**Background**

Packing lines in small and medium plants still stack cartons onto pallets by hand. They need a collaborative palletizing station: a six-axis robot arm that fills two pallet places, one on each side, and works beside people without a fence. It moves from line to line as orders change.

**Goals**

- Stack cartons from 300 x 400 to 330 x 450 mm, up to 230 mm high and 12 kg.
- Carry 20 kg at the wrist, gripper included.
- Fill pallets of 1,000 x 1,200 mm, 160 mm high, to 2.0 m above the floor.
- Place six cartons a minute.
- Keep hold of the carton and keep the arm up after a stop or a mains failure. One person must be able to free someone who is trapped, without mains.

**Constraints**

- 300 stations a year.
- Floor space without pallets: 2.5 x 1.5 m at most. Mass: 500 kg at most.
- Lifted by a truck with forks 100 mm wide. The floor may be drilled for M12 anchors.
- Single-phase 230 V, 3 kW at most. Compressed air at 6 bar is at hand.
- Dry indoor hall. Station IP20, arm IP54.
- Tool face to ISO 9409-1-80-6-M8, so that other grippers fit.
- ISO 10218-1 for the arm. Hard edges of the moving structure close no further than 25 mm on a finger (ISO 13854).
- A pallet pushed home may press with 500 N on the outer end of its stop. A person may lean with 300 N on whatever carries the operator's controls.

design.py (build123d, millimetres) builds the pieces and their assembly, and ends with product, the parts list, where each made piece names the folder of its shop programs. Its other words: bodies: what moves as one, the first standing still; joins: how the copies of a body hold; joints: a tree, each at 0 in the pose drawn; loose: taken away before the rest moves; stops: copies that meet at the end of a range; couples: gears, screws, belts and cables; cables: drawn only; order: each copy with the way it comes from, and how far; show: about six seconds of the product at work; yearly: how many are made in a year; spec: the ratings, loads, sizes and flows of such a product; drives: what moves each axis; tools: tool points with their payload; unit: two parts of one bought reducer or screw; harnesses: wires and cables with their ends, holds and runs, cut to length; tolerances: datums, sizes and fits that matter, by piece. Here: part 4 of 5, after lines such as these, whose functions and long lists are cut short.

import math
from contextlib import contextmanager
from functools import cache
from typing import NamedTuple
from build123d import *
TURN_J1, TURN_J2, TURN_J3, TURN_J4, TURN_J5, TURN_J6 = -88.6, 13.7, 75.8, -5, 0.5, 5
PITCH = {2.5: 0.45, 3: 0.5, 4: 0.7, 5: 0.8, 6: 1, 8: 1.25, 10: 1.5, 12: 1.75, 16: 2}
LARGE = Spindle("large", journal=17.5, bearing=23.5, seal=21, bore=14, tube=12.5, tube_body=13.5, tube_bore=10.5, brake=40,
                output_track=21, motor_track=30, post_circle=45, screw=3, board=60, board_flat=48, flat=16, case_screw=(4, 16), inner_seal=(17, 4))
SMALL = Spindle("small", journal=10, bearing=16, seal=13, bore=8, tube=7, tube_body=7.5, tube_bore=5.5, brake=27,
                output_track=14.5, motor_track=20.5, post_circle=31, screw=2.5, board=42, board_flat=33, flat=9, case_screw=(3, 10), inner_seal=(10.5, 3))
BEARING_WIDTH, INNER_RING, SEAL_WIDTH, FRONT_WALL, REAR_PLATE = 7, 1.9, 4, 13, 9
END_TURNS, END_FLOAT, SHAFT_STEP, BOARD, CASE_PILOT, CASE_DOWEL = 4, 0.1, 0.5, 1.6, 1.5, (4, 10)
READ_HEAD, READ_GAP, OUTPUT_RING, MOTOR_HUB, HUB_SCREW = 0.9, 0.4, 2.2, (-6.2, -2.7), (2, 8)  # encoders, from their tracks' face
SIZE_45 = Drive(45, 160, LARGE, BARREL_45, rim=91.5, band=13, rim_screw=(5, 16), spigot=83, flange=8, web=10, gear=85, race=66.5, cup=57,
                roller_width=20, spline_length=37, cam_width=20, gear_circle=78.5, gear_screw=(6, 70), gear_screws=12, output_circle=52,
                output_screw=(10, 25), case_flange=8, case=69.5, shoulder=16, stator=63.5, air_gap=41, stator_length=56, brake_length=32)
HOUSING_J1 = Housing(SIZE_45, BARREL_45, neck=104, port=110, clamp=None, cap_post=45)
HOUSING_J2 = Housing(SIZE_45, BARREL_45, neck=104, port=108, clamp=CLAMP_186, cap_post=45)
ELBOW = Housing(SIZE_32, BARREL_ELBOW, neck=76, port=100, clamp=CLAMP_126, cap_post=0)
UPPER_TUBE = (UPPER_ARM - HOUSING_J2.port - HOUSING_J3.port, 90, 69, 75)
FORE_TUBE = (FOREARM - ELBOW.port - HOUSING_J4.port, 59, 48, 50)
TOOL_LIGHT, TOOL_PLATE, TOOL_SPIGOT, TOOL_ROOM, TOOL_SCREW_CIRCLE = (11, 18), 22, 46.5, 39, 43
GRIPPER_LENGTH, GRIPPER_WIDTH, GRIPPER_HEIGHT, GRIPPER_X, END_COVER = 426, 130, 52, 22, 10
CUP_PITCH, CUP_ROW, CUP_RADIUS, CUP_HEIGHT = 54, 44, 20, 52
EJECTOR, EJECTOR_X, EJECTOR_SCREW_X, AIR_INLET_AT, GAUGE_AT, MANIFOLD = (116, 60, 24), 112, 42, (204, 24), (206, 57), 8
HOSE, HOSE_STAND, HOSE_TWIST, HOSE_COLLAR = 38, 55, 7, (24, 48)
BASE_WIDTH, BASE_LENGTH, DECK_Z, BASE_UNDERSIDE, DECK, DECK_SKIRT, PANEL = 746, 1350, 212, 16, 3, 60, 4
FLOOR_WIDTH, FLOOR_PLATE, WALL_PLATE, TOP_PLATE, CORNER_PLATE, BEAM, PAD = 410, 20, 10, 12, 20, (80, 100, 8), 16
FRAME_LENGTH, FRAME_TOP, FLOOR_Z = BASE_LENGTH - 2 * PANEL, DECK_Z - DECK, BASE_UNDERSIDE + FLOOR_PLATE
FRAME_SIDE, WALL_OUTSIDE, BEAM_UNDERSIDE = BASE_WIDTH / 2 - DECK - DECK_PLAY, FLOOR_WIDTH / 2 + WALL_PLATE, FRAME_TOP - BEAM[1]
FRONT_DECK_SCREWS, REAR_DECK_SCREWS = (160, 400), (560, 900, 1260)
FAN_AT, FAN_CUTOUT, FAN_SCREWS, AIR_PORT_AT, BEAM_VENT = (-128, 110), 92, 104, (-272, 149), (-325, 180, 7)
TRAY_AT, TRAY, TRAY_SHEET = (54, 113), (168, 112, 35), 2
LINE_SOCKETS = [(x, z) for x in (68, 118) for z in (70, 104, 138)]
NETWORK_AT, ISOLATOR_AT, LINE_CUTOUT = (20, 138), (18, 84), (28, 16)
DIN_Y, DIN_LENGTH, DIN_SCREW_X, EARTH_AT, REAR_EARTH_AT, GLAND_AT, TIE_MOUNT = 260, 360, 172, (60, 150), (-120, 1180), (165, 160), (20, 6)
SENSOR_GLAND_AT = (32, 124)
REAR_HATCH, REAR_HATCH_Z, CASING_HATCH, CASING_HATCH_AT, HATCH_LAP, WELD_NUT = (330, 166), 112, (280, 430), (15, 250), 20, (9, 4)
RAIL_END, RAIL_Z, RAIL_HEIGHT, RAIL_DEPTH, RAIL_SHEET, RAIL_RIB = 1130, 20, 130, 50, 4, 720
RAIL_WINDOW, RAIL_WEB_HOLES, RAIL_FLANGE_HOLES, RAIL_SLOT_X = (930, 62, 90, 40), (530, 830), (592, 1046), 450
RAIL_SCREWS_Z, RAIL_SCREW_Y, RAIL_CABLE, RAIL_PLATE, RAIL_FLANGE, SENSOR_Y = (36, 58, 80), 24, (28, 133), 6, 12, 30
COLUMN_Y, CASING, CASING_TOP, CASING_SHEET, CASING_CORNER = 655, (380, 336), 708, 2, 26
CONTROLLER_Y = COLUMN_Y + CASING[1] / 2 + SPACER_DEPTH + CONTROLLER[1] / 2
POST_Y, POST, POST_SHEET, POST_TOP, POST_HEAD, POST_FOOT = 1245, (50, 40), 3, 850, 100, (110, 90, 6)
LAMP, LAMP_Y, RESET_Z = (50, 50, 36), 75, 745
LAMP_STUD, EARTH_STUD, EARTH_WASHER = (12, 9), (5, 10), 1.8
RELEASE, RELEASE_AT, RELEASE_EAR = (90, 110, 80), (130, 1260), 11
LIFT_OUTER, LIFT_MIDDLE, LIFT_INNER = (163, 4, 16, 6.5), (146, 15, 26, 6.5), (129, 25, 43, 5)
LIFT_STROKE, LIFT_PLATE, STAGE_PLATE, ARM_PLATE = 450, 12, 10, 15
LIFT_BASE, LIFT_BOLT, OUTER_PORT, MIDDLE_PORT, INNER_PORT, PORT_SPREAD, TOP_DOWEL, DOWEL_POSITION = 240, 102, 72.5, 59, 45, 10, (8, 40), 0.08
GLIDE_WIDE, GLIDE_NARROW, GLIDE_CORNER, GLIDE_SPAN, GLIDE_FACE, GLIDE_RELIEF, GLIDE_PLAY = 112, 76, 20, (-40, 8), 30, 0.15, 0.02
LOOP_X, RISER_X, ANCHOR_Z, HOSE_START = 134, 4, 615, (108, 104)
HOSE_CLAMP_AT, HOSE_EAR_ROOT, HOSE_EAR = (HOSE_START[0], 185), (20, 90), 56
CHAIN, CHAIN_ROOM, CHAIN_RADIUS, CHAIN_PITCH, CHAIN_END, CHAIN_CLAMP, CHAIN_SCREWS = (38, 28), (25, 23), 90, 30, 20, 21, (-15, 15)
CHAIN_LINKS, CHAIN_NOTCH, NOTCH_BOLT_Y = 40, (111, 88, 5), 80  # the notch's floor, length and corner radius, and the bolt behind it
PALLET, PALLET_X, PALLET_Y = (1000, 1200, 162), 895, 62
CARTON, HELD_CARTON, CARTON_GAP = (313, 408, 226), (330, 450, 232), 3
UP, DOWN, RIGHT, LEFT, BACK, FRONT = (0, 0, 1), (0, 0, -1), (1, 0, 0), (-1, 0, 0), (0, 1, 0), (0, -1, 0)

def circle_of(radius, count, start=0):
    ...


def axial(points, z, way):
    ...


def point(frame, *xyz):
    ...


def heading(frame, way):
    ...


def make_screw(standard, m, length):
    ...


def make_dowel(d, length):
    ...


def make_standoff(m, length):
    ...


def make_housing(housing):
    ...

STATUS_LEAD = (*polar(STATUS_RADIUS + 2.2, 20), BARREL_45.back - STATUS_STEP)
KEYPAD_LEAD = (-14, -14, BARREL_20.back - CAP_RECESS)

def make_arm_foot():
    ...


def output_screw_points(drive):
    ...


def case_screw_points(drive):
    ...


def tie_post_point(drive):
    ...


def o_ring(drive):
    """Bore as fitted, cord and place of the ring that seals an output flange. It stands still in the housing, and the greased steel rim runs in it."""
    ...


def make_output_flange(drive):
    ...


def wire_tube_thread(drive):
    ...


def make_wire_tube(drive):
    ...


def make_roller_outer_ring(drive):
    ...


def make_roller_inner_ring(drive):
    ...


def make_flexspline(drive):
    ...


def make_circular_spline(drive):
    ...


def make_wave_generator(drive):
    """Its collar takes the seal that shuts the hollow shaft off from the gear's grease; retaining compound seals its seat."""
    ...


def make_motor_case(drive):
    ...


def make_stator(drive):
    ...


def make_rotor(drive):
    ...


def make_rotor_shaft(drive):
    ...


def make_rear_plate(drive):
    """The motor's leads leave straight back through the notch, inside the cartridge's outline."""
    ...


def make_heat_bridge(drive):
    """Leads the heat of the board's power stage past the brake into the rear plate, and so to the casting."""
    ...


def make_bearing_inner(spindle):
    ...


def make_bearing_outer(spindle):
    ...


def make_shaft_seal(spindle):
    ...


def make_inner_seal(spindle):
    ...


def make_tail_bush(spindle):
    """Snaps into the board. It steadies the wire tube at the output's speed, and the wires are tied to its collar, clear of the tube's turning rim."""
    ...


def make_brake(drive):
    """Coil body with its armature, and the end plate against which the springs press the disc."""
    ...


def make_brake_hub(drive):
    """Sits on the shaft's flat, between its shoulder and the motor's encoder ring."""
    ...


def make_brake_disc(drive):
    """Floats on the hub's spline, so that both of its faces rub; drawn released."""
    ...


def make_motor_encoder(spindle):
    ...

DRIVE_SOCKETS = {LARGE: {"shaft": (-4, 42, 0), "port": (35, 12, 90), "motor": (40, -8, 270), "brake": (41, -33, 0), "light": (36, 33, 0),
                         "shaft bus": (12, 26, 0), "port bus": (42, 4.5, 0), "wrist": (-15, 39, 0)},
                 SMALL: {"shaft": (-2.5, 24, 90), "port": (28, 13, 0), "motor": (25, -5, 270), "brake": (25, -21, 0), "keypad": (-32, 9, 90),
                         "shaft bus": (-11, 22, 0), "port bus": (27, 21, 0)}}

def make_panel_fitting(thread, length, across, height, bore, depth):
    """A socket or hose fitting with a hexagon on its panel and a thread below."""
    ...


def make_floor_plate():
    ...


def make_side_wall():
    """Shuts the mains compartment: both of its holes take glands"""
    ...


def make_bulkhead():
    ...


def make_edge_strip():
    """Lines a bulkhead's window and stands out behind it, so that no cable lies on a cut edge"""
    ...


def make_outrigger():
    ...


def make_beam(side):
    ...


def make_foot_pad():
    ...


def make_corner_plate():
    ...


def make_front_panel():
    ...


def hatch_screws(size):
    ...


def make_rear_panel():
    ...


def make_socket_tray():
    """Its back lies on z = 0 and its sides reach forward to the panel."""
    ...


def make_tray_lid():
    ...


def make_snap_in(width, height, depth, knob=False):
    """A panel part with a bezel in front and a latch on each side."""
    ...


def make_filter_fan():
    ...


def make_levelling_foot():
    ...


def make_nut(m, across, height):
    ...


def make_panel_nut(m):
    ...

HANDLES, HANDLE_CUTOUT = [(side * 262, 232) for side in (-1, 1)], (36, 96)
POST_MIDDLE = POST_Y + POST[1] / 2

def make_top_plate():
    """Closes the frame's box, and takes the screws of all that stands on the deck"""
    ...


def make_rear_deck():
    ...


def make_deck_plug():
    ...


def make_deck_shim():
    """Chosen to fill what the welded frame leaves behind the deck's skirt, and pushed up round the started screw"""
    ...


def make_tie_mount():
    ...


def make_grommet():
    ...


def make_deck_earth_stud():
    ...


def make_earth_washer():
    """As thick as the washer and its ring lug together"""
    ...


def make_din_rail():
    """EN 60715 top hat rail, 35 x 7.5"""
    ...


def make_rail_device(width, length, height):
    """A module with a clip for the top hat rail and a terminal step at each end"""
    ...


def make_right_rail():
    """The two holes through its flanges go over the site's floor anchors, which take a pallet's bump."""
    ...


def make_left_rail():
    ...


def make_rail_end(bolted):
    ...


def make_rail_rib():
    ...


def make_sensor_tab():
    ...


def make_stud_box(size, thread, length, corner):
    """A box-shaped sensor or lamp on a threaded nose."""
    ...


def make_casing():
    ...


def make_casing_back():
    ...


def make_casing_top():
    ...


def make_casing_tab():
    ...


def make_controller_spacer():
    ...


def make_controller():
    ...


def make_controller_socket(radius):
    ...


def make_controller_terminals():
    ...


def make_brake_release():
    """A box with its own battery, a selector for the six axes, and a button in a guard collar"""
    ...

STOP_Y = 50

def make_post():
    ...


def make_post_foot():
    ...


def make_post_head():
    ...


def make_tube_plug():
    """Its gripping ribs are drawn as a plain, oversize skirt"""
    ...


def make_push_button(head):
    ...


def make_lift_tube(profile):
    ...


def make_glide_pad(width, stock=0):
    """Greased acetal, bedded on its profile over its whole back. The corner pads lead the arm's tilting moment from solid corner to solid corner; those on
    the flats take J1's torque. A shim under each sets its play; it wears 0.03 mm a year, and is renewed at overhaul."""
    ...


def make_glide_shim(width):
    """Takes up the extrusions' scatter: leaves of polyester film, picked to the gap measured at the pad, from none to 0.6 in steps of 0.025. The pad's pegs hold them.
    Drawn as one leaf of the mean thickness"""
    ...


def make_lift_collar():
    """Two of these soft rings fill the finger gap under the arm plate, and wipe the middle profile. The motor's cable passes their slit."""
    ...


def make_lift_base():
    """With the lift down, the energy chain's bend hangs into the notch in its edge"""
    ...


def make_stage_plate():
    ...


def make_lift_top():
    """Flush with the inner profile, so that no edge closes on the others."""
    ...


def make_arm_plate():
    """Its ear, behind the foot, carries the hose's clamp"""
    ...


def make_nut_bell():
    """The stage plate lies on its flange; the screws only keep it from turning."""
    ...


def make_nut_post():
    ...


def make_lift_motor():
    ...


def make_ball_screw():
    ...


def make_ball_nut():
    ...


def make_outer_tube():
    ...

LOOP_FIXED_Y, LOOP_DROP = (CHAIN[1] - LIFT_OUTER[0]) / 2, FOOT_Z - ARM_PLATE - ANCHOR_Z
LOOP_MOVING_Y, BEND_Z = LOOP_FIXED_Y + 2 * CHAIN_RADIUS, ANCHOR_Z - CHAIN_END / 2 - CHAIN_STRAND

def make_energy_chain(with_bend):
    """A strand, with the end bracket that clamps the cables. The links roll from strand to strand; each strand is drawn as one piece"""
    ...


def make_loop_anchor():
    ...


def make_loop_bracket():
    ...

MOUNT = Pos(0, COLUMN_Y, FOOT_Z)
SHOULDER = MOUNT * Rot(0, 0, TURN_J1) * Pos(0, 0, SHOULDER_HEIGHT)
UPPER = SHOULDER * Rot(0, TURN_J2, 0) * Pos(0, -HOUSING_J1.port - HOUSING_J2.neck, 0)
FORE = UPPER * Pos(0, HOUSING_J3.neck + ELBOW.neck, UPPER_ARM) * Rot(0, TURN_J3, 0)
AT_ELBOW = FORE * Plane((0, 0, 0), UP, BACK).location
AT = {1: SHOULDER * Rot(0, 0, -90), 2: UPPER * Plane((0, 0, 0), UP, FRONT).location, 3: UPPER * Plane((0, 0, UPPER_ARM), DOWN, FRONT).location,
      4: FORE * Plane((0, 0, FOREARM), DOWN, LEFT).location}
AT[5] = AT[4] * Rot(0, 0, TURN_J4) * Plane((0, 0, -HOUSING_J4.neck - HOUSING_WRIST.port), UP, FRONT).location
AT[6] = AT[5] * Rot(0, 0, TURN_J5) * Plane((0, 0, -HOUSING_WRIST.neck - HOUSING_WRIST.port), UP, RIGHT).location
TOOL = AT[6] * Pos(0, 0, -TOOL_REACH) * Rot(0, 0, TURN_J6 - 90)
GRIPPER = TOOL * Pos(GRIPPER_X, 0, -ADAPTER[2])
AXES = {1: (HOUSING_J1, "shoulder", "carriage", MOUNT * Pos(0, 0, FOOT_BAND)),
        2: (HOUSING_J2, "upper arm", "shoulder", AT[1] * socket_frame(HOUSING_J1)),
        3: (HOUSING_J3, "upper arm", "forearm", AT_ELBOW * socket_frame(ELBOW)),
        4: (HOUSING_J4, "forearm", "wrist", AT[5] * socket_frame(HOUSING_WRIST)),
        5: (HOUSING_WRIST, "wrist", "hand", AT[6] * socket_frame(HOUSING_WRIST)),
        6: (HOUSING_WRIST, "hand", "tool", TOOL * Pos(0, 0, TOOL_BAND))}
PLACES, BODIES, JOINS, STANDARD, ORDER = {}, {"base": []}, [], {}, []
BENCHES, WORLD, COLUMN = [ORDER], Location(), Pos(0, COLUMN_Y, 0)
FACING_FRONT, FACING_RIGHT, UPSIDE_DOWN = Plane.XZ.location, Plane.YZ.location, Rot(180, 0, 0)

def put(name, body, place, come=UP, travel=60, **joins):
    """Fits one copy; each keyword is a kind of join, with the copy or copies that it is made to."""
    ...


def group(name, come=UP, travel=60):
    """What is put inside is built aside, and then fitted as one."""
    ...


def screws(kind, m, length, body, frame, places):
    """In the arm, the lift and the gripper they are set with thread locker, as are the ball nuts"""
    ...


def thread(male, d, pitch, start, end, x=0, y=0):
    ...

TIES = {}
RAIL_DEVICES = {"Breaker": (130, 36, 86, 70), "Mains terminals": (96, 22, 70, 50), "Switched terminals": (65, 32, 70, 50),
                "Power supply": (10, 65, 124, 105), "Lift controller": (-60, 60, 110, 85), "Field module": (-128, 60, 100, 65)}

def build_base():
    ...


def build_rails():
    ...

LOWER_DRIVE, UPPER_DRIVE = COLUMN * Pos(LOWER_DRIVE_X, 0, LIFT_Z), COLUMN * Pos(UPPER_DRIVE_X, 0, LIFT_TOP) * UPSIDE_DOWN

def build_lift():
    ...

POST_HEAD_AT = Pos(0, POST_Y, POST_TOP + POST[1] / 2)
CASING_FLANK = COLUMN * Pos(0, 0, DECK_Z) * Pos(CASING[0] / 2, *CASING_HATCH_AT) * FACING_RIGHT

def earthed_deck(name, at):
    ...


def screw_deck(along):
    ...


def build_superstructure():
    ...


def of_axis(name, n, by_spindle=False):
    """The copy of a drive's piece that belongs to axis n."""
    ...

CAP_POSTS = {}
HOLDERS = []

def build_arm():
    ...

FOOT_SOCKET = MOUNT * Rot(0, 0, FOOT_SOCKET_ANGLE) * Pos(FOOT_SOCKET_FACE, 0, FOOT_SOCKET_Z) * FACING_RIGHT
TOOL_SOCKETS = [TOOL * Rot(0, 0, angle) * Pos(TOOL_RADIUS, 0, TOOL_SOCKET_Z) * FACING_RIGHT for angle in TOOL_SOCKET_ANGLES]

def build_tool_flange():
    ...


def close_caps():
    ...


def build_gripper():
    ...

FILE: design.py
def close_station():
    rear = Pos(0, BASE_LENGTH, REAR_HATCH_Z) * FACING_FRONT * UPSIDE_DOWN
    for name, place, size, m, length in (("Casing hatch", CASING_FLANK, CASING_HATCH, 5, 8), ("Rear hatch", rear, REAR_HATCH, 4, 6)):
        put(name, "base", place, heading(place, UP))
        screws("Button", m, length, "base", place, axial(hatch_screws(size), CASING_SHEET, DOWN))
    with group("front deck"):
        deck = earthed_deck("Front deck", EARTH_AT)
        for handle in HANDLES:
            put("Flush handle", "base", Pos(*handle, DECK_Z), snap=deck)
    screw_deck(FRONT_DECK_SCREWS)


BAYS = {"left pallet": (-1, 17), "right pallet": (1, 24)}

def load_pallets():
    width, length, height = (CARTON[0] + CARTON_GAP, CARTON[1] + CARTON_GAP, CARTON[2])
    front = 12 - PALLET[1] / 2
    layer = [*[Pos(i * width, front + (j + 0.5) * length) for j in range(2) for i in (-1, 0, 1)],
             *[Pos(i * (length / 2 + 10), front + 2 * length + width / 2) * Rot(0, 0, 90) for i in (-1, 1)]]
    for body, (side, count) in BAYS.items():
        bay = Pos(side * PALLET_X, PALLET_Y + PALLET[1] / 2)
        stack = [put("Pallet", body, bay, BACK, 1400)] * len(layer)
        for k in range(count):
            level, spot = divmod(k, len(layer))
            stack[spot] = put("Carton", body, bay * Pos(0, 0, PALLET[2] + level * height) * layer[spot], UP, 250, rests=stack[spot])
    put("Held carton", "tool", GRIPPER * Pos(0, 0, -GRIPPER_HEIGHT - CUP_HEIGHT - HELD_CARTON[2] + 0.5) * Rot(0, 0, 90), heading(TOOL, DOWN))


build_base()
build_rails()
build_lift()
build_superstructure()
build_arm()
build_tool_flange()
close_caps()
build_gripper()
close_station()
load_pallets()

# ---------------------------------------------------------------- wiring

CUT_LENGTHS = {
    **{f"J{n} motor": [length] for n, length in enumerate((135, 135, 110, 80, 80, 80), 1)},
    **{f"J{n} brake": [length] for n, length in enumerate((75, 75, 65, 55, 55, 55), 1)},
    "Power to J1": [370, 80], "Power to J2": [85, 330, 80], "Power to J3": [615, 85, 180, 130, 85], "Power to J4": [570, 65, 305, 70, 60],
    "Power to J5": [50, 178, 60], "Power to J6": [50, 178, 60], "Power to tool": [50, 165],
    "Bus to J1": [366, 42], "Bus to J2": [65, 355, 42], "Bus to J3": [65, 175, 615, 130, 65], "Bus to J4": [42, 285, 570, 70, 50],
    "Bus to J5": [40, 175, 50], "Bus to J6": [40, 175, 50], "Bus to tool": [40, 165],
    "Status light": [100], "Keypad": [85], "Tool socket 2": [100], "Tool socket 1": [100], "Tool light": [55], "Ejector": [170],
    "Mains cord": [160, 160, 205], "Isolator feed": [260], "Breaker feed": [210], "Fused mains": [165], "Earth": [120], "Front deck earth": [240], "Rear deck earth": [205],
    "Power supply feed": [145], "Controller feed": [445, 380], "Lift supply": [90], "Field supply": [215],
    "Control cable": [530, 380], "Field bus": [215], "Brake release": [395], "Network": [435, 315, 405],
    "Pallet sensor 1": [120, 355, 325, 240], "Pallet sensor 2": [120, 355, 325, 245, 325],
    "Line sockets": [245, 125, 95, 75, 150, 125, 115], "Fan": [335], "Post": [490, 355, 170, 100, 90, 110],
    "Lower lift motor": [130, 300], "Lift loop": [CHAIN_LINKS * CHAIN_PITCH + CHAIN_END, 330, 225, 345, 390, 435, 310, 605, 195, 128, 250],
}
HARNESSES = []


def end(copy, by, at, out, frame=WORLD, **more):
    return {"on": copy, "by": by, "at": point(frame, *at), "out": heading(frame, out), **more}


def way(frame, *points):
    return [point(frame, *at) for at in points]


def harness(name, after, ends, *runs, cover=None, covered=1, chain=False, **conductors):
    """Each run lists ends and ties by name, with the points between them along which the fitter leads it. The first may lie in an energy chain."""
    lengths, laid = iter(CUT_LENGTHS.get(name, ())), []
    for run in runs:
        via = [part for stop in run[:-1] for part in ([stop, next(lengths, 0)] if isinstance(stop, str) else [stop])]
        guard = {"chain": True} if chain and not laid else {"cover": cover} if cover and len(laid) < covered else {}
        laid.append({"via": [*via, run[-1]], **guard})
    holds = {stop: TIES[stop] for run in runs for stop in run if isinstance(stop, str) and stop not in ends}
    HARNESSES.append({"name": name, "after": after, "ends": ends, "holds": holds, "runs": laid, **conductors})


def wired(name, after, start, stop, run, *wires, cover=None):
    """Single wires between two ends, each as net, pin, pin, size and amps."""
    harness(name, after, {"a": start, "b": stop}, ["a", *run, "b"], cover=cover, wires=[[net, f"a.{a}", f"b.{b}", size, amps] for net, a, b, size, amps in wires])


def cable(kind, d, *cores, start="a", stop="b"):
    listed = [[net, str(pin), str(pin), colour, amps] for pin, (net, colour, amps) in enumerate(cores, 1)]
    return {"kind": kind, "d": d, "from": start, "to": stop, **({"cores": listed} if cores else {})}


def cabled(name, after, start, stop, run, *what):
    harness(name, after, {"a": start, "b": stop}, ["a", *run, "b"], cables=[cable(*what)])


def plug(n, ref, **more):
    return {"board": of_axis("Drive board", n, True), "ref": ref, **more}


def board_top(n):
    housing = AXES[n][0]
    return AT[n] * Pos(0, 0, housing.front + housing.drive.board_z + BOARD)


def through_shaft(n, kind):
    """From the board's inner socket over to its tie on the tail bush, down the wire tube, and out at the output flange."""
    drive = AXES[n][0].drive
    arches = {(LARGE, "power"): [(-11, 32, 28), (-4, 15, 28)] if n == 3 else [(0, 34, 36), (0, 22, 41), (0, 10, 33)], (LARGE, "bus"): [(10, 21, 19), (6, 12, 19)],
              (SMALL, "power"): [(0, 21, 23), (0, 13, 26), (1, 5, 21)], (SMALL, "bus"): [(-9, 17, 17), (-5, 7, 17)]}
    x, y = {(LARGE, "power"): (-2, 2), (LARGE, "bus"): (5, 4), (SMALL, "power"): (0, 0), (SMALL, "bus"): (-3.5, 0)}[drive.spindle, kind]
    return [*way(board_top(n), *arches[drive.spindle, kind]), f"J{n} shaft {kind}", *way(board_top(n), (x, y, -drive.board_z / 2), (x, y, -drive.board_z - 12))]


def through_port(n, kind):
    """From the board's outer socket over its edge to the tie post, and down beside the motor to the side port."""
    drive = AXES[n][0].drive
    x, y = drive.case + 6, tie_post_point(drive)[1] + 4 * (kind == "bus")
    arches = {(LARGE, "power"): [(42, 16, 33), (52, 16, 37), (x, y, 24)], (LARGE, "bus"): [(47, 6, 17), (x - 2, y - 4, 12)],
              (SMALL, "power"): [(31, 10, 22), (38, 10, 22), (x - 1, 10, 12)], (SMALL, "bus"): [(30, 20, 15), (36, 17, 12)]}
    return [*way(board_top(n), *arches[drive.spindle, kind]), f"J{n} port {kind}", *way(AT[n], (x + 4, y / 2, 8))]


def through_tube(name, frame, tube, kind):
    return [f"{name} 1 {kind}", *way(frame, (-5 * (kind == "bus"), 16 - tube[2], tube[0] / 2)), f"{name} 2 {kind}"]


# Three wires to a pole: their size, and the fuse that they lie behind
FEED = {LARGE: ("AWG18", 25), SMALL: ("AWG22", 15)}
# The arm socket's contacts, the same on both of its sides: net, and the core of the arm cable
ARM_CONTACTS = [*[("+48V", "red 1.5 mm2")] * 3, *[("GND", "black 1.5 mm2")] * 3, ("CANH", "yellow 0.25 mm2"), ("CANL", "green 0.25 mm2")]
ARM_PINS = {kind: [pin for pin, (net, _) in enumerate(ARM_CONTACTS, 1) if ("CAN" in net) == (kind == "bus")] for kind in ("power", "bus")}
SOCKETS = {"shaft": {"power": "J1", "bus": "J6"}, "port": {"power": "J2", "bus": "J7"}, "wrist": {"power": "J8", "bus": "J6"}}


def link(to, kind, after, start, stop, run, spindle, plus="+48V", bus_pins=(1, 2)):
    """One stretch of the 48 V chain, or of the twisted bus pair beside it. The power wires are sleeved inside a tube, and loose where they twist."""
    if kind == "bus":
        high, low = bus_pins
        return wired(f"Bus to {to}", after, start, stop, run, ("CANH", high, 1, "AWG26 silicone yellow", 0.05), ("CANL", low, 2, "AWG26 silicone green", 0.05), cover="twisted")
    (size, amps), stops = FEED[spindle], ["a", *run, "b"]
    tube = [k for k, at in enumerate(stops) if "tube" in at]
    runs = [stops[tube[0]:tube[1] + 1], stops[:tube[0] + 1], stops[tube[1]:]] if tube else [stops]
    harness(f"Power to {to}", after, {"a": start, "b": stop}, *runs, cover="braid" if tube else None,
            wires=[[net, f"a.{pin}", f"b.{pin}", f"{size} silicone {colour}", round(amps / 3, 1)]
                   for net, colour, pins in ((plus, "red", (1, 2, 3)), ("GND", "black", (4, 5, 6))) for pin in pins])


def wire_chain(kind):
    def socket(n, side):
        return plug(n, SOCKETS[side][kind], fitted_in_place=side != "port" and n > 3)

    leads = circle_of(4, 6) if kind == "power" else [(-0.8, 8), (0.8, 8)]
    inlet = end("Arm socket-1", "lead", (0, 8 * (kind == "bus"), -14), DOWN, FOOT_SOCKET, pins={str(k): point(FOOT_SOCKET, x, y, -14) for k, (x, y) in zip(ARM_PINS[kind], leads)})
    shaft, port = ({n: path(n, kind) for n in AXES} for path in (through_shaft, through_port))
    link("J1", kind, "@J1", inlet, socket(1, "shaft"), [*way(FOOT_SOCKET, (0, 8 * (kind == "bus"), -60), (0, 15, -100)), *shaft[1][::-1]], LARGE, bus_pins=ARM_PINS["bus"])
    link("J2", kind, "@J2", socket(1, "port"), socket(2, "shaft"), [*port[1], *shaft[2][::-1]], LARGE)
    link("J3", kind, "@J3", socket(2, "port"), socket(3, "port"), [*port[2], *through_tube("upper arm tube", UPPER * Pos(0, 0, HOUSING_J2.port), UPPER_TUBE, kind), *port[3][::-1]], LARGE)
    elbow = [(8, 0, -50), (45, 0, -30)] if kind == "power" else [(14, 7, -56), (50, 0, -42)]
    link("J4", kind, "@J4", socket(3, "wrist"), socket(4, "port"),
         [*shaft[3], *way(AT_ELBOW, *elbow), *through_tube("forearm tube", FORE * Pos(0, 0, ELBOW.port), FORE_TUBE, kind), *port[4][::-1]], SMALL, "WRIST>+48V")
    for n in (5, 6):
        link(f"J{n}", kind, f"@J{n}", socket(n - 1, "shaft"), socket(n, "port"), [*shaft[n - 1], *port[n][::-1]], SMALL)
    link("tool", kind, "Tool housing-1", {**socket(6, "shaft"), "after": "@tool plate"}, {"board": "Tool board-1", "ref": "J1" if kind == "power" else "J5"},
         [*shaft[6], *way(TOOL, (-8, 6 * (kind == "bus"), 55))], SMALL)


def thin_wires(*nets, amps=0.4):
    """The first two carry the current."""
    return [(net, pin, pin, f"AWG26 silicone {colour}", amps if pin < 3 else 0.3) for pin, (net, colour) in enumerate(zip(nets, ("red", "black", "white", "grey", "yellow", "green")), 1)]


# Wire, current at rated torque, and wires to a phase. Each wire has a pin of its own, and a crimp terminal for its size.
PHASE_LEADS = {45: ("AWG12 PTFE", 30, 2), 32: ("AWG14 PTFE", 18, 2), 20: ("AWG20 silicone", 4.5, 1)}


def wire_arm():
    for n, (housing, *_) in AXES.items():
        drive, spindle, top = housing.drive, housing.drive.spindle, board_top(n)
        at, large, (x, y, _) = AT[n] * Pos(0, 0, housing.front), spindle is LARGE, DRIVE_SOCKETS[spindle]["brake"]
        size, amps, leads = PHASE_LEADS[drive.size]
        x_out, z_out = drive.stator + 1, drive.plate_z - 1.7
        arch = [(x_out + 4, -1, -12), (x_out + 6, -8, 25), (48, -13, 43)] if large else [(36, -1, -6), (38, -5, 14), (32, -8, 25)]
        rows = {"pins": {str(k + 1): point(at, x_out + 3.2 * (k // 3) - 1.6, 3.2 * (k % 3 - 1), z_out) for k in range(6)}} if leads > 1 else {}
        wired(f"J{n} motor", CAP_POSTS[n][0], end(of_axis("Stator", n), "lead", (x_out, 0, z_out), UP, at, row=heading(at, BACK), **rows), plug(n, "J3", fitted_in_place=True), way(top, *arch),
              *[(net, pin, pin, f"{size} {colour}", amps / leads) for pin, (net, colour) in enumerate([("U", "brown"), ("V", "black"), ("W", "grey")] * leads, 1)])
        wired(f"J{n} brake", CAP_POSTS[n][0], end(of_axis("Brake", n), "lead", (spindle.brake, 0, drive.brake_z + 4), RIGHT, at * Rot(0, 0, -30)), plug(n, "J4"),
              way(top, (spindle.board_flat + 4, y + 2, -4), (spindle.board_flat + 4, y + 1, 8), (x + 6, y, 14)), *thin_wires("COIL", "BRAKE"))
    wire_chain("power")
    wire_chain("bus")
    wired("Status light", "@J2", plug(1, "J5", fitted_in_place=True), end("Status light-1", "lead", STATUS_LEAD, DOWN, AT[1]),
          way(board_top(1), (42, 40, 28), (54, 48, 18), (70, 36, 14)), ("+12V", 1, 1, "AWG26 silicone red", 0.1), ("LIGHT", 3, 2, "AWG26 silicone black", 0.1))
    wired("Keypad", "@J6", plug(6, "J5", fitted_in_place=True), end("Wrist keypad-1", "lead", KEYPAD_LEAD, DOWN, AT[6], pitch=0.5),
          way(board_top(6), (-28, 14, 19), (-18, 12, 16), (-14, -4, 12)), *thin_wires("KEY1", "GND", "KEY2", "KEY3"))


def wire_tool():
    def tool_plug(ref):
        return {"board": "Tool board-1", "ref": ref, "fitted_in_place": ref in ("J2", "J3")}

    for k, side, ref, nets in ((2, 1, "J2", ("+24V", "GND", "OUT1", "OUT2", "IN1", "IN2")), (1, -1, "J3", ("+24V", "GND", "A", "B"))):
        socket = TOOL_SOCKETS[k - 1]
        pins = {str(pin + 1): point(socket, x, y, -8) for pin, (x, y) in enumerate(circle_of(1.6, len(nets)))}
        wired(f"Tool socket {k}", "Tool socket-2", end(f"Tool socket-{k}", "lead", (0, 0, -8), DOWN, socket, pins=pins), tool_plug(ref),
              way(TOOL, *[(side * x, side * y, z) for x, y, z in ((6, 28, 46), (24, 14, 48), (24, -10, 50), (6, -15, 48))]), *thin_wires(*nets, amps=2))
    wired("Tool light", "Tool board-1", end("Tool light-1", "lead", (TOOL_SPIGOT, 0, sum(TOOL_LIGHT) / 2), LEFT, TOOL), tool_plug("J4"),
          way(TOOL, (35, 0, 18), (32, 0, 35), (26, 0, 43)), *thin_wires("+24V", "LIGHT"))
    cabled("Ejector", "@gripper", end("Tool socket-2", "M8 8", (0, 0, 6), UP, TOOL_SOCKETS[1], exit=heading(TOOL, DOWN)), end("Ejector-1", "lead", (EJECTOR_X - 40, EJECTOR[1] / 2, 12), BACK, GRIPPER),
           way(TOOL, (5, 76, 0), (40, 78, -9), (85, 62, -7)), "5x0.14 cable", 4.5,
           ("+24V", "brown", 0.3), ("GND", "blue", 0.1), ("OUT1", "white", 0.1), ("OUT2", "grey", 0.1), ("IN1", "black", 0.01))


def terminal(device, side, shift=0):
    """A row of screw terminals on a module's front (-1) or rear (1) step."""
    x, _, length, height = RAIL_DEVICES[device]
    return end(f"{device}-1", "ferrule", (x + shift, DIN_Y + side * (length / 2 - 7), FLOOR_Z + 7.5 + height - 20), UP, row=RIGHT, pitch=2.5 if x < -100 else 5)


def under_controller(by, x, **more):
    return end("Controller-1", by, (x, CONTROLLER_Y + 30, DECK_Z), DOWN, **more)


def pair(live, neutral, amps, colours=("brown", "blue"), size="2.5 mm2"):
    return [(net, pin, pin, f"{size} {colour}", amps) for pin, (net, colour) in enumerate(zip((live, neutral), colours), 1)]


TRAY_BACK, ON_RAIL = PANEL + TRAY[2], "Tie mount-4"


def wire_supply():
    y, z = GLAND_AT
    TIES["cord grip"] = {"by": "Cable gland-2", "at": [WALL_OUTSIDE + 3, y, z], "along": RIGHT}
    TIES["conduit end"] = {"at": [252, 52, 150], "along": BACK}
    # The cord goes on to the plant's supply, and is cut off at the floor
    harness("Mains cord", ON_RAIL, {"a": {"by": "open", "at": [250, -42, 45], "out": UP}, "b": terminal("Mains terminals", -1, 2.5)},
            ["a", (250, -15, 122), "conduit end"], ["conduit end", (275, 125, z), "cord grip", (125, 195, 155), "b"], cover="conduit 23",
            cables=[cable("3x2.5 cable", 10, ("L", "brown", 13), ("N", "blue", 13), ("PE", "green-yellow", 0))])
    poles = [end("Isolator-1", "spade 6.3", (ISOLATOR_AT[0], TRAY_BACK + 36, ISOLATOR_AT[1] + dz), BACK, row=RIGHT, pitch=12) for dz in (-7, 7)]
    wired("Isolator feed", ON_RAIL, terminal("Mains terminals", 1), poles[0], [(92, 272, 112), (76, 205, 112), (30, 140, 82)], *pair("L", "N", 13), cover="sleeve")
    wired("Breaker feed", ON_RAIL, poles[1], terminal("Breaker", -1), [(40, 130, 102), (120, 190, 125)], *pair("L1", "N1", 13), cover="sleeve")
    wired("Fused mains", ON_RAIL, terminal("Breaker", 1), terminal("Switched terminals", -1, 5), [(118, 285, 135), (78, 242, 128)], *pair("L2", "N2", 13), cover="sleeve")
    wired("Earth", ON_RAIL, terminal("Mains terminals", -1, -7.5), end("Earth screw-1", "ring M5", (*EARTH_AT, FLOOR_Z), BACK), [(82, 212, 92), (64, 195, 60)],
          ("PE", 1, 1, "2.5 mm2 green-yellow", 0))
    wired("Front deck earth", ON_RAIL, terminal("Mains terminals", 1, -7.5), end("Deck earth stud-2", "ring M5", (*EARTH_AT, FRAME_TOP), BACK, row=DOWN),
          [(86, 292, 120), (80, 285, 170), (62, 215, 200)], ("PE", 1, 1, "2.5 mm2 green-yellow", 0))
    x, y = REAR_EARTH_AT
    wired("Rear deck earth", "Controller-1", end("Earth screw-2", "ring M5", (x, y, FLOOR_Z), BACK), end("Deck earth stud-1", "ring M5", (x, y, FRAME_TOP), BACK, row=DOWN),
          [(x, y + 50, 70), (x, y + 48, 175)], ("PE", 1, 1, "2.5 mm2 green-yellow", 0))
    wired("Power supply feed", ON_RAIL, terminal("Switched terminals", 1, -7.5), terminal("Power supply", 1, 10), [(60, 305, 140), (40, 318, 162)],
          *pair("L2", "N2", 3, size="1.5 mm2"), ("PE", 3, 3, "1.5 mm2 green-yellow", 0), cover="sleeve")
    cabled("Controller feed", "Controller-1", terminal("Switched terminals", 1, 7.5), under_controller("C19", 125),
           [(88, 330, 140), (160, 460, 115), "mains 1", (165, 840, 105), (130, 940, 105)], "3x2.5 cable", 9, ("L2", "brown", 10), ("N2", "blue", 10), ("PE", "green-yellow", 0))
    wired("Lift supply", ON_RAIL, terminal("Power supply", -1, -20), terminal("Lift controller", -1, 10), [(-30, 205, 155)], *pair("+24V", "0V", 16, ("red", "black")))
    wired("Field supply", ON_RAIL, terminal("Power supply", -1), {**terminal("Field module", -1, 25), "pitch": 5}, [(-10, 195, 175), (-90, 200, 160)], *pair("+24V", "0V", 2, ("red", "black")))


def wire_signals():
    # Both stop channels run unbroken from the controller's safety relays to the lift controller; only the bus goes on to the field module.
    bus = (("0V", "grey", 0.2), ("CANH", "white", 0.05), ("CANL", "brown", 0.05))
    cabled("Control cable", "Controller-1", {**terminal("Lift controller", -1, -20), "pitch": 3.5}, under_controller("M12 5", -115, keyed="A-coded"),
           [(-92, 250, 178), (-145, 345, 150), (-165, 460, 130), "control 1", (-165, 840, 128), (-125, 940, 120)],
           "5x0.34 screened cable", 6, ("STO1", "green", 0.1), ("STO2", "yellow", 0.1), *bus)
    cabled("Field bus", ON_RAIL, terminal("Field module", 1, 15), {**terminal("Lift controller", -1, -4), "pitch": 3.5}, [(-106, 285, 160), (-74, 230, 172)], "3x0.34 screened cable", 5.2, *bus)
    cabled("Brake release", "Brake release-1", end("Brake release-1", "lead", (*RELEASE_AT, DECK_Z), DOWN), under_controller("M12 5", 80, keyed="B-coded"),
           [(RELEASE_AT[0] - 8, RELEASE_AT[1] - 70, 120), (88, 1035, 105)], "5x0.34 screened cable", 6, ("RELEASE48V", "green", 1), ("CHARGE", "yellow", 0.3), ("0V", "grey", 1), *bus[1:])
    cabled("Network", "Controller-1", end("Network socket-1", "RJ45", (NETWORK_AT[0], TRAY_BACK + 28, NETWORK_AT[1]), BACK), under_controller("RJ45", -145),
           [(-10, 130, 120), (-150, 160, 80), (-188, 230, 85), "network 1", (-170, 460, 90), "network 2", (-170, 840, 92), (-150, 945, 105)], "Cat6", 6)
    for k, (side, rail) in enumerate(((-1, "left rail"), (1, "right rail"))):
        grommets = [(side * x, *RAIL_CABLE) for x in (RAIL_RIB + 20, RAIL_RIB - 15, FRAME_SIDE + 25, FRAME_SIDE - BEAM[0] - 10)]
        TIES[f"{rail} gland"] = {"by": f"Sensor gland-{k + 1}", "at": [side * (WALL_OUTSIDE + 3), *SENSOR_GLAND_AT], "along": RIGHT}
        run = [(side * (RAIL_WINDOW[0] - 8), 22, 125), f"{rail} 1", *grommets[:2], f"{rail} 2", *grommets[2:], f"{rail} gland"]
        cabled(f"Pallet sensor {k + 1}", "Pallet sensor-2", end(f"Pallet sensor-{k + 1}", "lead", (side * RAIL_WINDOW[0], SENSOR_Y - 6, RAIL_WINDOW[1] + 9), UP),
               terminal("Field module", -1, -25 + 8 * k), [*run, *([(165, 30, 165), "right sensor", (-110, 100, 188)] if k else [(-184, 70, 128), (-165, 160, 140)])],
               "3x0.25 cable", 4, ("+24V", "brown", 0.05), ("0V", "blue", 0.05), (f"PALLET{k + 1}", "black", 0.01))
    # 24 V signals to and from the packing line
    TIES["panel"] = {"at": [40, 120, 160], "along": RIGHT}
    sockets = {f"line{k}": end(f"Line socket-{k}", "solder", (x, TRAY_BACK + 22, z), BACK, row=RIGHT, pitch=4) for k, (x, z) in enumerate(LINE_SOCKETS, 1)}
    harness("Line sockets", ON_RAIL, {"module": terminal("Field module", -1, 5), **sockets}, ["module", (-105, 175, 150), "panel"], *[["panel", name] for name in sockets], cover="spiral",
            wires=[[f"{name.upper()}{pole}", f"module.{2 * k + pin}", f"{name}.{pin}", f"0.25 mm2 {colour}", 0.3] for k, name in enumerate(sockets) for pin, pole, colour in ((1, "A", "white"), (2, "B", "blue"))])
    wired("Fan", ON_RAIL, end("Filter fan-1", "lead", (FAN_AT[0] - 39, 29, FAN_AT[1] + 39), BACK), terminal("Field module", 1, -27), [(-175, 150, 175), (-170, 280, 145)],
          *pair("+24V", "0V", 0.13, ("red", "black"), "0.25 mm2"))
    TIES["post head"] = {"at": [0, POST_MIDDLE, POST_TOP - 25], "along": UP}
    ends = {"controller": under_controller("M12 8", 40, fitted_in_place=True), "lamp": end("Signal lamp-1", "lead", (0, LAMP_Y, POST[1] / 2 - LAMP_STUD[1]), DOWN, POST_HEAD_AT),
            "stop": end("Emergency stop-1", "solder", (POST[0] / 2 - 14, STOP_Y, 0), LEFT, POST_HEAD_AT, row=UP, pitch=3),
            "reset": end("Reset button-1", "solder", (0, POST_Y + POST[1] - 14, RESET_Z), FRONT, row=RIGHT, pitch=4)}
    cores = [("STOP1A", "stop.1", "white"), ("STOP1B", "stop.2", "brown"), ("STOP2A", "stop.3", "green"), ("STOP2B", "stop.4", "yellow"),
             ("RESETA", "reset.1", "grey"), ("RESETB", "reset.2", "pink"), ("LAMP", "lamp.1", "red"), ("0V", "lamp.2", "blue")]
    harness("Post", "Emergency stop-1", ends, ["controller", (30, 1040, 120), (0, 1220, 140), (0, POST_MIDDLE, DECK_Z), "post foot", "post top"],
            ["post top", (10, POST_MIDDLE, RESET_Z), "post head"], ["post top", (0, POST_Y + 8, RESET_Z - 15), "reset"],
            ["post head", *way(POST_HEAD_AT, (-4, 24, -8), (-10, 42, 0)), "stop"], ["post head", *way(POST_HEAD_AT, (0, 26, -9), (0, 62, -9)), "lamp"], cover="braid", covered=3,
            wires=[[net, f"controller.{pin}", to, f"0.25 mm2 {colour}", 0.1] for pin, (net, to, colour) in enumerate(cores, 1)])


def wire_lift():
    """Each encoder sends its absolute position on a twisted RS-485 pair, screened from the motor's cores."""
    motor = ("2x2.5+6x0.14 screened robot cable", 8.5, ("M+", "red 2.5 mm2", 10), ("M-", "black 2.5 mm2", 10), *[(net, f"{colour} 0.14 mm2", 0.3) for net, colour in
             (("BRAKE+", "white"), ("BRAKE-", "brown"), ("+5V", "pink"), ("ENC0V", "blue"), ("DATA+", "green"), ("DATA-", "yellow"))])
    cabled("Lower lift motor", "@lift", end("Lift motor-1", "lead", (0, -6, -6), FRONT, LOWER_DRIVE), {**terminal("Lift controller", 1, 15), "pitch": 3.5},
           ["lower motor", (-35, 460, 85), (-42, 350, 165)], *motor)
    fixed, moving = COLUMN_Y + LOOP_FIXED_Y, COLUMN_Y + LOOP_MOVING_Y
    TIES.update({"anchor down": {"by": "Energy chain fixed-1", "at": [LOOP_X, fixed, ANCHOR_Z], "along": DOWN},
                 "carriage": {"by": "Energy chain moving-1", "at": [LOOP_X, moving, ANCHOR_Z], "along": DOWN},
                 "hose grip": {"by": "Cable gland-1", "at": [-WALL_OUTSIDE - 3, *GLAND_AT], "along": RIGHT}})
    ends = {"controller": under_controller("M23 8", -70, fitted_in_place=True), "arm": end("Arm socket-1", "M23 8", (0, 0, 15), UP, FOOT_SOCKET, exit=DOWN, fitted_in_place=True),
            "drive": {**terminal("Lift controller", 1, -15), "pitch": 3.5}, "motor": end("Lift motor-2", "lead", (6, 0, -6), RIGHT, UPPER_DRIVE),
            "air in": end("Air inlet-1", "fitting", (AIR_PORT_AT[0], 16, AIR_PORT_AT[1]), BACK), "air out": end("Air inlet-2", "fitting", (*HOSE_START, -ARM_PLATE - 16), DOWN, MOUNT)}
    cores = [(net, core, 0.05 if "CAN" in net else round(FEED[LARGE][1] / 3, 1)) for net, core in ARM_CONTACTS]
    harness("Lift loop", "Arm socket-1", ends,
            ["anchor down", (LOOP_X, fixed, BEND_Z), (LOOP_X, fixed + CHAIN_RADIUS, BEND_Z - CHAIN_RADIUS), (LOOP_X, moving, BEND_Z), "carriage"],
            ["riser", "anchor up", ((RISER_X + LOOP_X) / 2, fixed - CHAIN[1], ANCHOR_Z + 72), "anchor down"],
            ["controller", (-85, 920, 82), (-130, 830, 82), "arm cable", (-140, 600, 80), (-70, 545, 180), "riser"],
            ["drive", (-72, 350, 165), (-60, 460, 125), (-30, 540, 180), "riser"],
            ["air in", (AIR_PORT_AT[0], 110, 156), "hose grip", (-172, 230, 185), (-130, 380, 170), (-100, 460, 125), (-40, 535, 185), "riser"],
            ["carriage", "arm"], ["carriage", "air out"], ["carriage", *way(MOUNT, (132, 80, -55), (118, 20, -30), (75, 0, -21)), "motor"], cover="braid", covered=2, chain=True,
            cables=[cable("6x1.5+2x0.25 screened robot cable", 11, *cores, start="controller", stop="arm"),
                    cable(*motor, start="drive", stop="motor"), cable("PU hose 10x7", 10, start="air in", stop="air out")])


wire_arm()
wire_tool()
wire_supply()
wire_signals()
wire_lift()

# The air tube runs up the outside of the arm in a corrugated sleeve. Between its two clamps, on the arm plate and the upper arm, a service loop behind the shoulder
# takes up J1 and J2, so that no pull reaches the fitting
# Further on it slides in three holders. While it is fitted, the controller holds J1 to 150 degrees each way from straight ahead, J4 to 45, J5 to 105 and J6 to 100.
SLEEVE_START, LOOP_START = (["carriage", point(MOUNT * Pos(*HOSE_CLAMP_AT), 0, y, HOSE_STAND), BACK] for y in (-28, 26))
SERVICE_LOOP = [["carriage", point(MOUNT, 280, 435, 120), (0.15, 0.15, 1)], ["shoulder", point(SHOULDER, -215, -35, -10), heading(SHOULDER, (0.85, -0.45, -0.3))]]
SLEEVE_END = ["tool", point(GRIPPER, *AIR_INLET_AT, 62), heading(GRIPPER, DOWN)]
DRESS_HOSE = [
    {"d": HOSE, "finish": "black rubber", "through": [
        SLEEVE_START, LOOP_START, *SERVICE_LOOP,
        *[[body, point(ring, x, 0, 0), heading(ring, RIGHT)] for _, body, ring in HOLDERS[:2] for x in (-22, 22)],
        ["forearm", point(FORE, -86, -54, -70), heading(FORE, (-0.45, 0.55, 0.7))],
        *[[body, point(ring, x, 0, 0), heading(ring, RIGHT)] for _, body, ring in HOLDERS[2:] for x in (-22, 22)],
        ["forearm", point(FORE, -107, 0, 900), heading(FORE, UP)], ["forearm", point(FORE, -107, -48, 962), heading(FORE, FRONT)],
        ["tool", point(GRIPPER, *AIR_INLET_AT, 335), heading(GRIPPER, DOWN)], SLEEVE_END]},
    {"d": 10, "finish": "black rubber", "through": [["carriage", point(MOUNT, *HOSE_START, 3), UP], SLEEVE_START]},
    {"d": 10, "finish": "black rubber", "through": [SLEEVE_END, ["tool", point(GRIPPER, *AIR_INLET_AT, 30), heading(GRIPPER, DOWN)]]},
]


def made(name, material, finish, **more):
    return {name: {"folder": name.lower().replace(" ", "_"), "material": material, "finish": finish, **more}}


def all_made(names, material, finish):
    return {key: piece for name in names for key, piece in made(name, material, finish).items()}


def bought(name, what, material, finish, grams, *threads, **more):
    return {name: {"bought": what, "material": material, "finish": finish, "grams": grams, **({"threads": list(threads)} if threads else {}), **more}}


ARM_PAINT, BASE_PAINT, CASING_PAINT, CAP_WHITE = "#b6b8bb paint", "#58595c paint", "#a6a8ab paint", "#ececee plastic"
ALLOY, STEEL, SPINDLE_DRIVE = "aluminium 6061-T6", "mild steel S235", "ball screw spindle drive 16 x 5 with 24 V 200 W gear motor, absolute multi-turn encoder and brake"
CHAIN_UNIT = f"energy chain {CHAIN_ROOM[0]} x {CHAIN_ROOM[1]} inside, radius {CHAIN_RADIUS}, with {CHAIN_LINKS} snap-open links of {CHAIN_PITCH} and two clamping end brackets"
CONTROLLER_UNIT = "robot controller 100-240 V, 48 V 2 kW, with 25 A electronic fuse, brake chopper, delayed safety relays with two stop outputs, and an input for a brake release"

def drive_pieces(drive, motor, holding, grams):
    size, (m, length), cord, case_screw = drive.size, drive.output_screw, o_ring(drive)[1], drive.spindle.case_screw[0]
    gear = f"strain wave reducer size {size}, {drive.ratio}:1, hollow, with sealed crossed roller bearing of {2 * drive.race:g} pitch circle"
    brake = f"spring-applied brake 48 V, {holding} N m, with splined hub"
    taps = [thread(False, m, PITCH[m], drive.flange, drive.flange + length - drive.web + 3, x, y) for x, y in output_screw_points(drive)]
    return {**made(f"Output flange {size}", "steel C45", "blackened steel"), **made(f"Rotor shaft {size}", "steel C45", "blackened steel"),
            **all_made([f"Motor case {size}", f"Rear plate {size}", *[f"Heat bridge {size}"] * (drive.spindle is LARGE)], ALLOY, "aluminium"),
            **made(f"Wire tube {size}", "steel C45", "blackened steel", threads=[wire_tube_thread(drive)]),
            **made(f"Band {size}", "silicone", "#1558b8 rubber"), **made(f"Cap gasket {size}", "foam", "#b4b6b9 rubber"),
            **made(f"Cap disc {size}", "ABS", "#d9dadc plastic"), f"O-ring {size}": {"bought": f"ORING {2 * drive.gear:g}x{cord:g}", "material": "rubber NBR"},
            **bought(f"Roller bearing outer ring {size}", gear, "steel", "steel", grams[0]),
            **bought(f"Roller bearing inner ring {size}", gear, "steel", "steel", grams[1], *taps),
            **bought(f"Circular spline {size}", gear, "steel", "blackened steel", grams[2],
                     *[thread(False, case_screw, PITCH[case_screw], drive.case_z, drive.case_z - 11, x, y) for x, y in case_screw_points(drive)]),
            **bought(f"Flexspline {size}", gear, "steel", "steel", grams[3]),
            **bought(f"Wave generator {size}", gear, "steel", "steel", grams[4]),
            **bought(f"Stator {size}", f"frameless servo motor {motor}", "steel", "copper", grams[5]),
            **bought(f"Rotor {size}", f"frameless servo motor {motor}", "steel", "blackened steel", grams[6]),
            **bought(f"Brake {size}", brake, "steel", "zinc steel", grams[7]), **bought(f"Brake disc {size}", brake, "steel", "blackened steel", grams[8]),
            **bought(f"Brake hub {size}", brake, "steel", "steel", grams[9])}


def spindle_pieces(spindle, bearing, grams):
    kind, z = spindle.name, sum(MOTOR_HUB) / 2
    tap = {"male": False, "d": HUB_SCREW[0], "pitch": 0.4, "from": [spindle.motor_track, 0, z], "to": [spindle.flat, 0, z]}
    return {**made(f"Drive board {kind}", "FR4", "green"),
            **bought(f"Bearing inner ring {kind}", bearing, "steel", "steel", grams[0]), **bought(f"Bearing outer ring {kind}", bearing, "steel", "steel", 2 * grams[0]),
            **bought(f"Shaft seal {kind}", f"shaft seal {2 * spindle.journal:g} x {2 * spindle.seal:g} x {SEAL_WIDTH}", "rubber NBR", "black rubber", 3),
            **bought(f"Inner seal {kind}", f"shaft seal {2 * spindle.tube_body:g} x {2 * spindle.inner_seal[0]:g} x {spindle.inner_seal[1]}", "rubber NBR", "black rubber", 2),
            **made(f"Tail bush {kind}", "acetal (POM)", "white plastic"),
            **bought(f"Motor encoder ring {kind}", f"magnetic encoder ring {2 * spindle.motor_track:g}, poles of 1.28 mm, on a hub", "steel", "blackened steel", grams[1], tap),
            **bought(f"Output encoder ring {kind}", f"absolute magnetic encoder ring {2 * spindle.output_track:g}, nonius tracks of 32 and 31 pole pairs", "steel", "blackened steel", grams[2])}


def hinge(name, on, moves, n, **more):
    return {"name": name, "type": "hinge", "on": on, "moves": moves, "at": point(AT[n], 0, 0, AXES[n][0].front + AXES[n][0].drive.spline_z),
            "axis": heading(AT[n], DOWN if n in (2, 3) else UP), **more}


LINKS = ["carriage", "shoulder", "upper arm", "forearm", "wrist", "hand", "tool"]
# For each axis: its angle as it stands, its travel each way, rated and peak torque, and speed
RATINGS = {1: (TURN_J1 + 90, 360, 760, 1080, 120), 2: (TURN_J2, 360, 760, 1080, 120), 3: (TURN_J3, 165, 280, 460, 150),
           4: (TURN_J4, 360, 60, 107, 180), 5: (TURN_J5, 360, 60, 107, 180), 6: (TURN_J6, 360, 60, 107, 180)}
STAGES = [("lower", 1, "base", "stage", "base", LOWER_DRIVE), ("upper", 2, "stage", "carriage", "carriage", UPPER_DRIVE)]
LIFT_SEAT = (INNER_PORT + PORT_SPREAD / 2,) * 2


def close_dowels(seat, dowels, depth):
    """Dowel holes that meet are reamed through the bushes of one jig, which lies on the face where the piece seats."""
    holes = [[round(x, 3), round(y, 3), seat[2] + depth] for x, y in dowels]
    return {"datums": [list(seat), *holes[:2]], "features": [{"at": at, "size": "H7", "position": DOWEL_POSITION} for at in holes]}


def placed(name, piece):
    return [place * piece for place in PLACES[name]]


if __name__ == "__main__":
    assembly = Compound(children=[
        *placed("Floor plate", make_floor_plate()),  # Floor plate
        *placed("Side wall", make_side_wall()),  # Side wall
        *placed("Bulkhead", make_bulkhead()),  # Bulkhead
        *placed("Top plate", make_top_plate()),  # Top plate
        *placed("Outrigger", make_outrigger()),  # Outrigger
        *placed("Left beam", make_beam(-1)),  # Left beam
        *placed("Foot pad", make_foot_pad()),  # Foot pad
        *placed("Corner plate", make_corner_plate()),  # Corner plate
        *placed("Right beam", make_beam(1)),  # Right beam
        *placed("Front panel", make_front_panel()),  # Front panel
        *placed("Socket tray", make_socket_tray()),  # Socket tray
        *placed("Tray lid", make_tray_lid()),  # Tray lid
        *placed("Rear panel", make_rear_panel()),  # Rear panel
        *placed("Levelling foot", make_levelling_foot()),  # Levelling foot
        *placed("Lock nut", make_nut(16, 24, 14.8)),  # Lock nut
        *placed("Filter fan", make_filter_fan()),  # Filter fan
        *placed("Countersunk screw M4x16", make_screw("ISO10642", 4, 16)),  # Countersunk screw M4x16
        *placed("Air inlet", make_panel_fitting(20, 16, 27, 18, 10, 14)),  # Air inlet
        *placed("Panel nut M20", make_panel_nut(20)),  # Panel nut M20
        *placed("Line socket", make_snap_in(*LINE_CUTOUT, 22)),  # Line socket
        *placed("Network socket", make_snap_in(LINE_CUTOUT[1], LINE_CUTOUT[1], 28)),  # Network socket
        *placed("Isolator", make_snap_in(LINE_CUTOUT[0], LINE_CUTOUT[0], 36, knob=True)),  # Isolator
        *placed("Cable gland", make_panel_fitting(20, WALL_PLATE, 24, 15, 10, 30)),  # Cable gland
        *placed("Sensor gland", make_panel_fitting(12, WALL_PLATE, 15, 15, 4, 30)),  # Sensor gland
        *placed("Top hat rail", make_din_rail()),  # Top hat rail
        *placed("Button screw M5x10", make_screw("ISO7380", 5, 10)),  # Button screw M5x10
        *placed("Earth lock washer", make_earth_washer()),  # Earth lock washer
        *placed("Earth screw", make_screw("ISO4762", 5, 10)),  # Earth screw
        *placed("Breaker", make_rail_device(*RAIL_DEVICES["Breaker"][1:])),  # Breaker
        *placed("Mains terminals", make_rail_device(*RAIL_DEVICES["Mains terminals"][1:])),  # Mains terminals
        *placed("Switched terminals", make_rail_device(*RAIL_DEVICES["Switched terminals"][1:])),  # Switched terminals
        *placed("Power supply", make_rail_device(*RAIL_DEVICES["Power supply"][1:])),  # Power supply
        *placed("Lift controller", make_rail_device(*RAIL_DEVICES["Lift controller"][1:])),  # Lift controller
        *placed("Field module", make_rail_device(*RAIL_DEVICES["Field module"][1:])),  # Field module
        *placed("Tie mount", make_tie_mount()),  # Tie mount
        *placed("Grommet", make_grommet()),  # Grommet
        *placed("Edge strip", make_edge_strip()),  # Edge strip
        *placed("Left rail", make_left_rail()),  # Left rail
        *placed("Rail rib", make_rail_rib()),  # Rail rib
        *placed("Rail flange", make_rail_end(bolted=True)),  # Rail flange
        *placed("Rail end", make_rail_end(bolted=False)),  # Rail end
        *placed("Sensor tab", make_sensor_tab()),  # Sensor tab
        *placed("Pallet sensor", make_stud_box((34, 18, 20), 12, 14, 2)),  # Pallet sensor
        *placed("Panel nut M12", make_panel_nut(12)),  # Panel nut M12
        *placed("Right rail", make_right_rail()),  # Right rail
        *placed("Stage plate", make_stage_plate()),  # Stage plate
        *placed("Lift motor", make_lift_motor()),  # Lift motor
        *placed("Ball screw", make_ball_screw()),  # Ball screw
        *placed("Ball nut", make_ball_nut()),  # Ball nut
        *placed("Nut bell", make_nut_bell()),  # Nut bell
        *placed("Countersunk screw M3x8", make_screw("ISO10642", 3, 8)),  # Countersunk screw M3x8
        *placed("Nut post", make_nut_post()),  # Nut post
        *placed("Countersunk screw M3x16", make_screw("ISO10642", 3, 16)),  # Countersunk screw M3x16
        *placed("Inner tube", make_lift_tube(LIFT_INNER)),  # Inner tube
        *placed("Glide shim 76", make_glide_shim(GLIDE_NARROW)),  # Glide shim 76
        *placed("Glide pad 76", make_glide_pad(GLIDE_NARROW)),  # Glide pad 76
        *placed("Glide shim 20", make_glide_shim(GLIDE_CORNER)),  # Glide shim 20
        *placed("Glide pad 20", make_glide_pad(GLIDE_CORNER)),  # Glide pad 20
        *placed("Middle tube", make_lift_tube(LIFT_MIDDLE)),  # Middle tube
        *placed("Glide shim 112", make_glide_shim(GLIDE_WIDE)),  # Glide shim 112
        *placed("Glide pad 112", make_glide_pad(GLIDE_WIDE)),  # Glide pad 112
        *placed("Countersunk screw M8x35", make_screw("ISO10642", 8, 35)),  # Countersunk screw M8x35
        *placed("Outer tube", make_outer_tube()),  # Outer tube
        *placed("Lift collar", make_lift_collar()),  # Lift collar
        *placed("Lift base", make_lift_base()),  # Lift base
        *placed("Lift top", make_lift_top()),  # Lift top
        *placed("Dowel 8x40", make_dowel(*TOP_DOWEL)),  # Dowel 8x40
        *placed("Countersunk screw M6x25", make_screw("ISO10642", 6, 25)),  # Countersunk screw M6x25
        *placed("Loop anchor", make_loop_anchor()),  # Loop anchor
        *placed("Button screw M5x8", make_screw("ISO7380", 5, 8)),  # Button screw M5x8
        *placed("Energy chain fixed", make_energy_chain(with_bend=True)),  # Energy chain fixed
        *placed("Energy chain moving", make_energy_chain(with_bend=False)),  # Energy chain moving
        *placed("Cap screw M4x35", make_screw("ISO4762", 4, 35)),  # Cap screw M4x35
        *placed("Cap screw M12x30", make_screw("ISO4762", 12, 30)),  # Cap screw M12x30
        *placed("Rear deck", make_rear_deck()),  # Rear deck
        *placed("Deck plug", make_deck_plug()),  # Deck plug
        *placed("Deck shim", make_deck_shim()),  # Deck shim
        *placed("Deck earth stud", make_deck_earth_stud()),  # Deck earth stud
        *placed("Earth nut", make_nut(5, 8, 4.7)),  # Earth nut
        *placed("Casing", make_casing()),  # Casing
        *placed("Weld nut", make_nut(5, *WELD_NUT)),  # Weld nut
        *placed("Casing back", make_casing_back()),  # Casing back
        *placed("Casing top", make_casing_top()),  # Casing top
        *placed("Controller spacer", make_controller_spacer()),  # Controller spacer
        *placed("Casing tab", make_casing_tab()),  # Casing tab
        *placed("Button screw M5x16", make_screw("ISO7380", 5, 16)),  # Button screw M5x16
        *placed("Controller", make_controller()),  # Controller
        *placed("Controller switch", make_controller_socket(26)),  # Controller switch
        *placed("Pendant socket", make_controller_socket(16)),  # Pendant socket
        *placed("Controller terminals", make_controller_terminals()),  # Controller terminals
        *placed("Button screw M6x16", make_screw("ISO7380", 6, 16)),  # Button screw M6x16
        *placed("Brake release", make_brake_release()),  # Brake release
        *placed("Post foot", make_post_foot()),  # Post foot
        *placed("Post", make_post()),  # Post
        *placed("Post head", make_post_head()),  # Post head
        *placed("Signal lamp", make_stud_box(LAMP, *LAMP_STUD, 4)),  # Signal lamp
        *placed("Reset button", make_push_button(11)),  # Reset button
        *placed("Panel nut M16", make_panel_nut(16)),  # Panel nut M16
        *placed("Emergency stop", make_push_button(15)),  # Emergency stop
        *placed("Tube plug", make_tube_plug()),  # Tube plug
        *placed("Arm plate", make_arm_plate()),  # Arm plate
        *placed("Dowel 8x20", make_dowel(8, 20)),  # Dowel 8x20
        *placed("Loop bracket", make_loop_bracket()),  # Loop bracket
        *placed("Cap screw M10x50", make_screw("ISO4762", 10, 50)),  # Cap screw M10x50
        *placed("Button screw M5x12", make_screw("ISO7380", 5, 12)),  # Button screw M5x12
        *placed("Cap screw M10x25", make_screw("ISO4762", 10, 25)),  # Cap screw M10x25
        *placed("Arm foot", make_arm_foot()),  # Arm foot
        *placed("Cap screw M12x35", make_screw("ISO4762", 12, 35)),  # Cap screw M12x35
        *placed("Arm socket", make_panel_fitting(20, 14, 25, 15, 18, 2)),  # Arm socket
        *placed("Shoulder housing", make_housing(HOUSING_J1)),  # Shoulder housing
        *placed("Motor case 45", make_motor_case(SIZE_45)),  # Motor case 45
        *placed("Stator 45", make_stator(SIZE_45)),  # Stator 45
        *placed("Shaft seal large", make_shaft_seal(LARGE)),  # Shaft seal large
        *placed("Inner seal large", make_inner_seal(LARGE)),  # Inner seal large
        *placed("Rotor shaft 45", make_rotor_shaft(SIZE_45)),  # Rotor shaft 45
        *placed("Rotor 45", make_rotor(SIZE_45)),  # Rotor 45
        *placed("Tail bush large", make_tail_bush(LARGE)),  # Tail bush large
        *placed("Bearing inner ring large", make_bearing_inner(LARGE)),  # Bearing inner ring large
        *placed("Bearing outer ring large", make_bearing_outer(LARGE)),  # Bearing outer ring large
        *placed("Rear plate 45", make_rear_plate(SIZE_45)),  # Rear plate 45
        *placed("Cap screw M3x16", make_screw("ISO4762", 3, 16)),  # Cap screw M3x16
        *placed("Brake 45", make_brake(SIZE_45)),  # Brake 45
        *placed("Brake hub 45", make_brake_hub(SIZE_45)),  # Brake hub 45
        *placed("Brake disc 45", make_brake_disc(SIZE_45)),  # Brake disc 45
        *placed("Cap screw M3x40", make_screw("ISO4762", 3, 40)),  # Cap screw M3x40
        *placed("Motor encoder ring large", make_motor_encoder(LARGE)),  # Motor encoder ring large
        *placed("Set screw M2x8", make_screw("ISO4026", 2, 8)),  # Set screw M2x8
        *placed("Standoff M3x40", make_standoff(3, 40)),  # Standoff M3x40
        *placed("Wave generator 45", make_wave_generator(SIZE_45)),  # Wave generator 45
        *placed("Flexspline 45", make_flexspline(SIZE_45)),  # Flexspline 45
        *placed("Circular spline 45", make_circular_spline(SIZE_45)),  # Circular spline 45
        *placed("Roller bearing outer ring 45", make_roller_outer_ring(SIZE_45)),  # Roller bearing outer ring 45
        *placed("Roller bearing inner ring 45", make_roller_inner_ring(SIZE_45)),  # Roller bearing inner ring 45
        *placed("Cap screw M6x70", make_screw("ISO4762", 6, 70)),  # Cap screw M6x70
        *placed("Output flange 45", make_output_flange(SIZE_45)),  # Output flange 45
        *placed("Wire tube 45", make_wire_tube(SIZE_45)),  # Wire tube 45
        *placed("Panel nut M25", make_panel_nut(25)),  # Panel nut M25
        *placed("Heat bridge 45", make_heat_bridge(SIZE_45)),  # Heat bridge 45
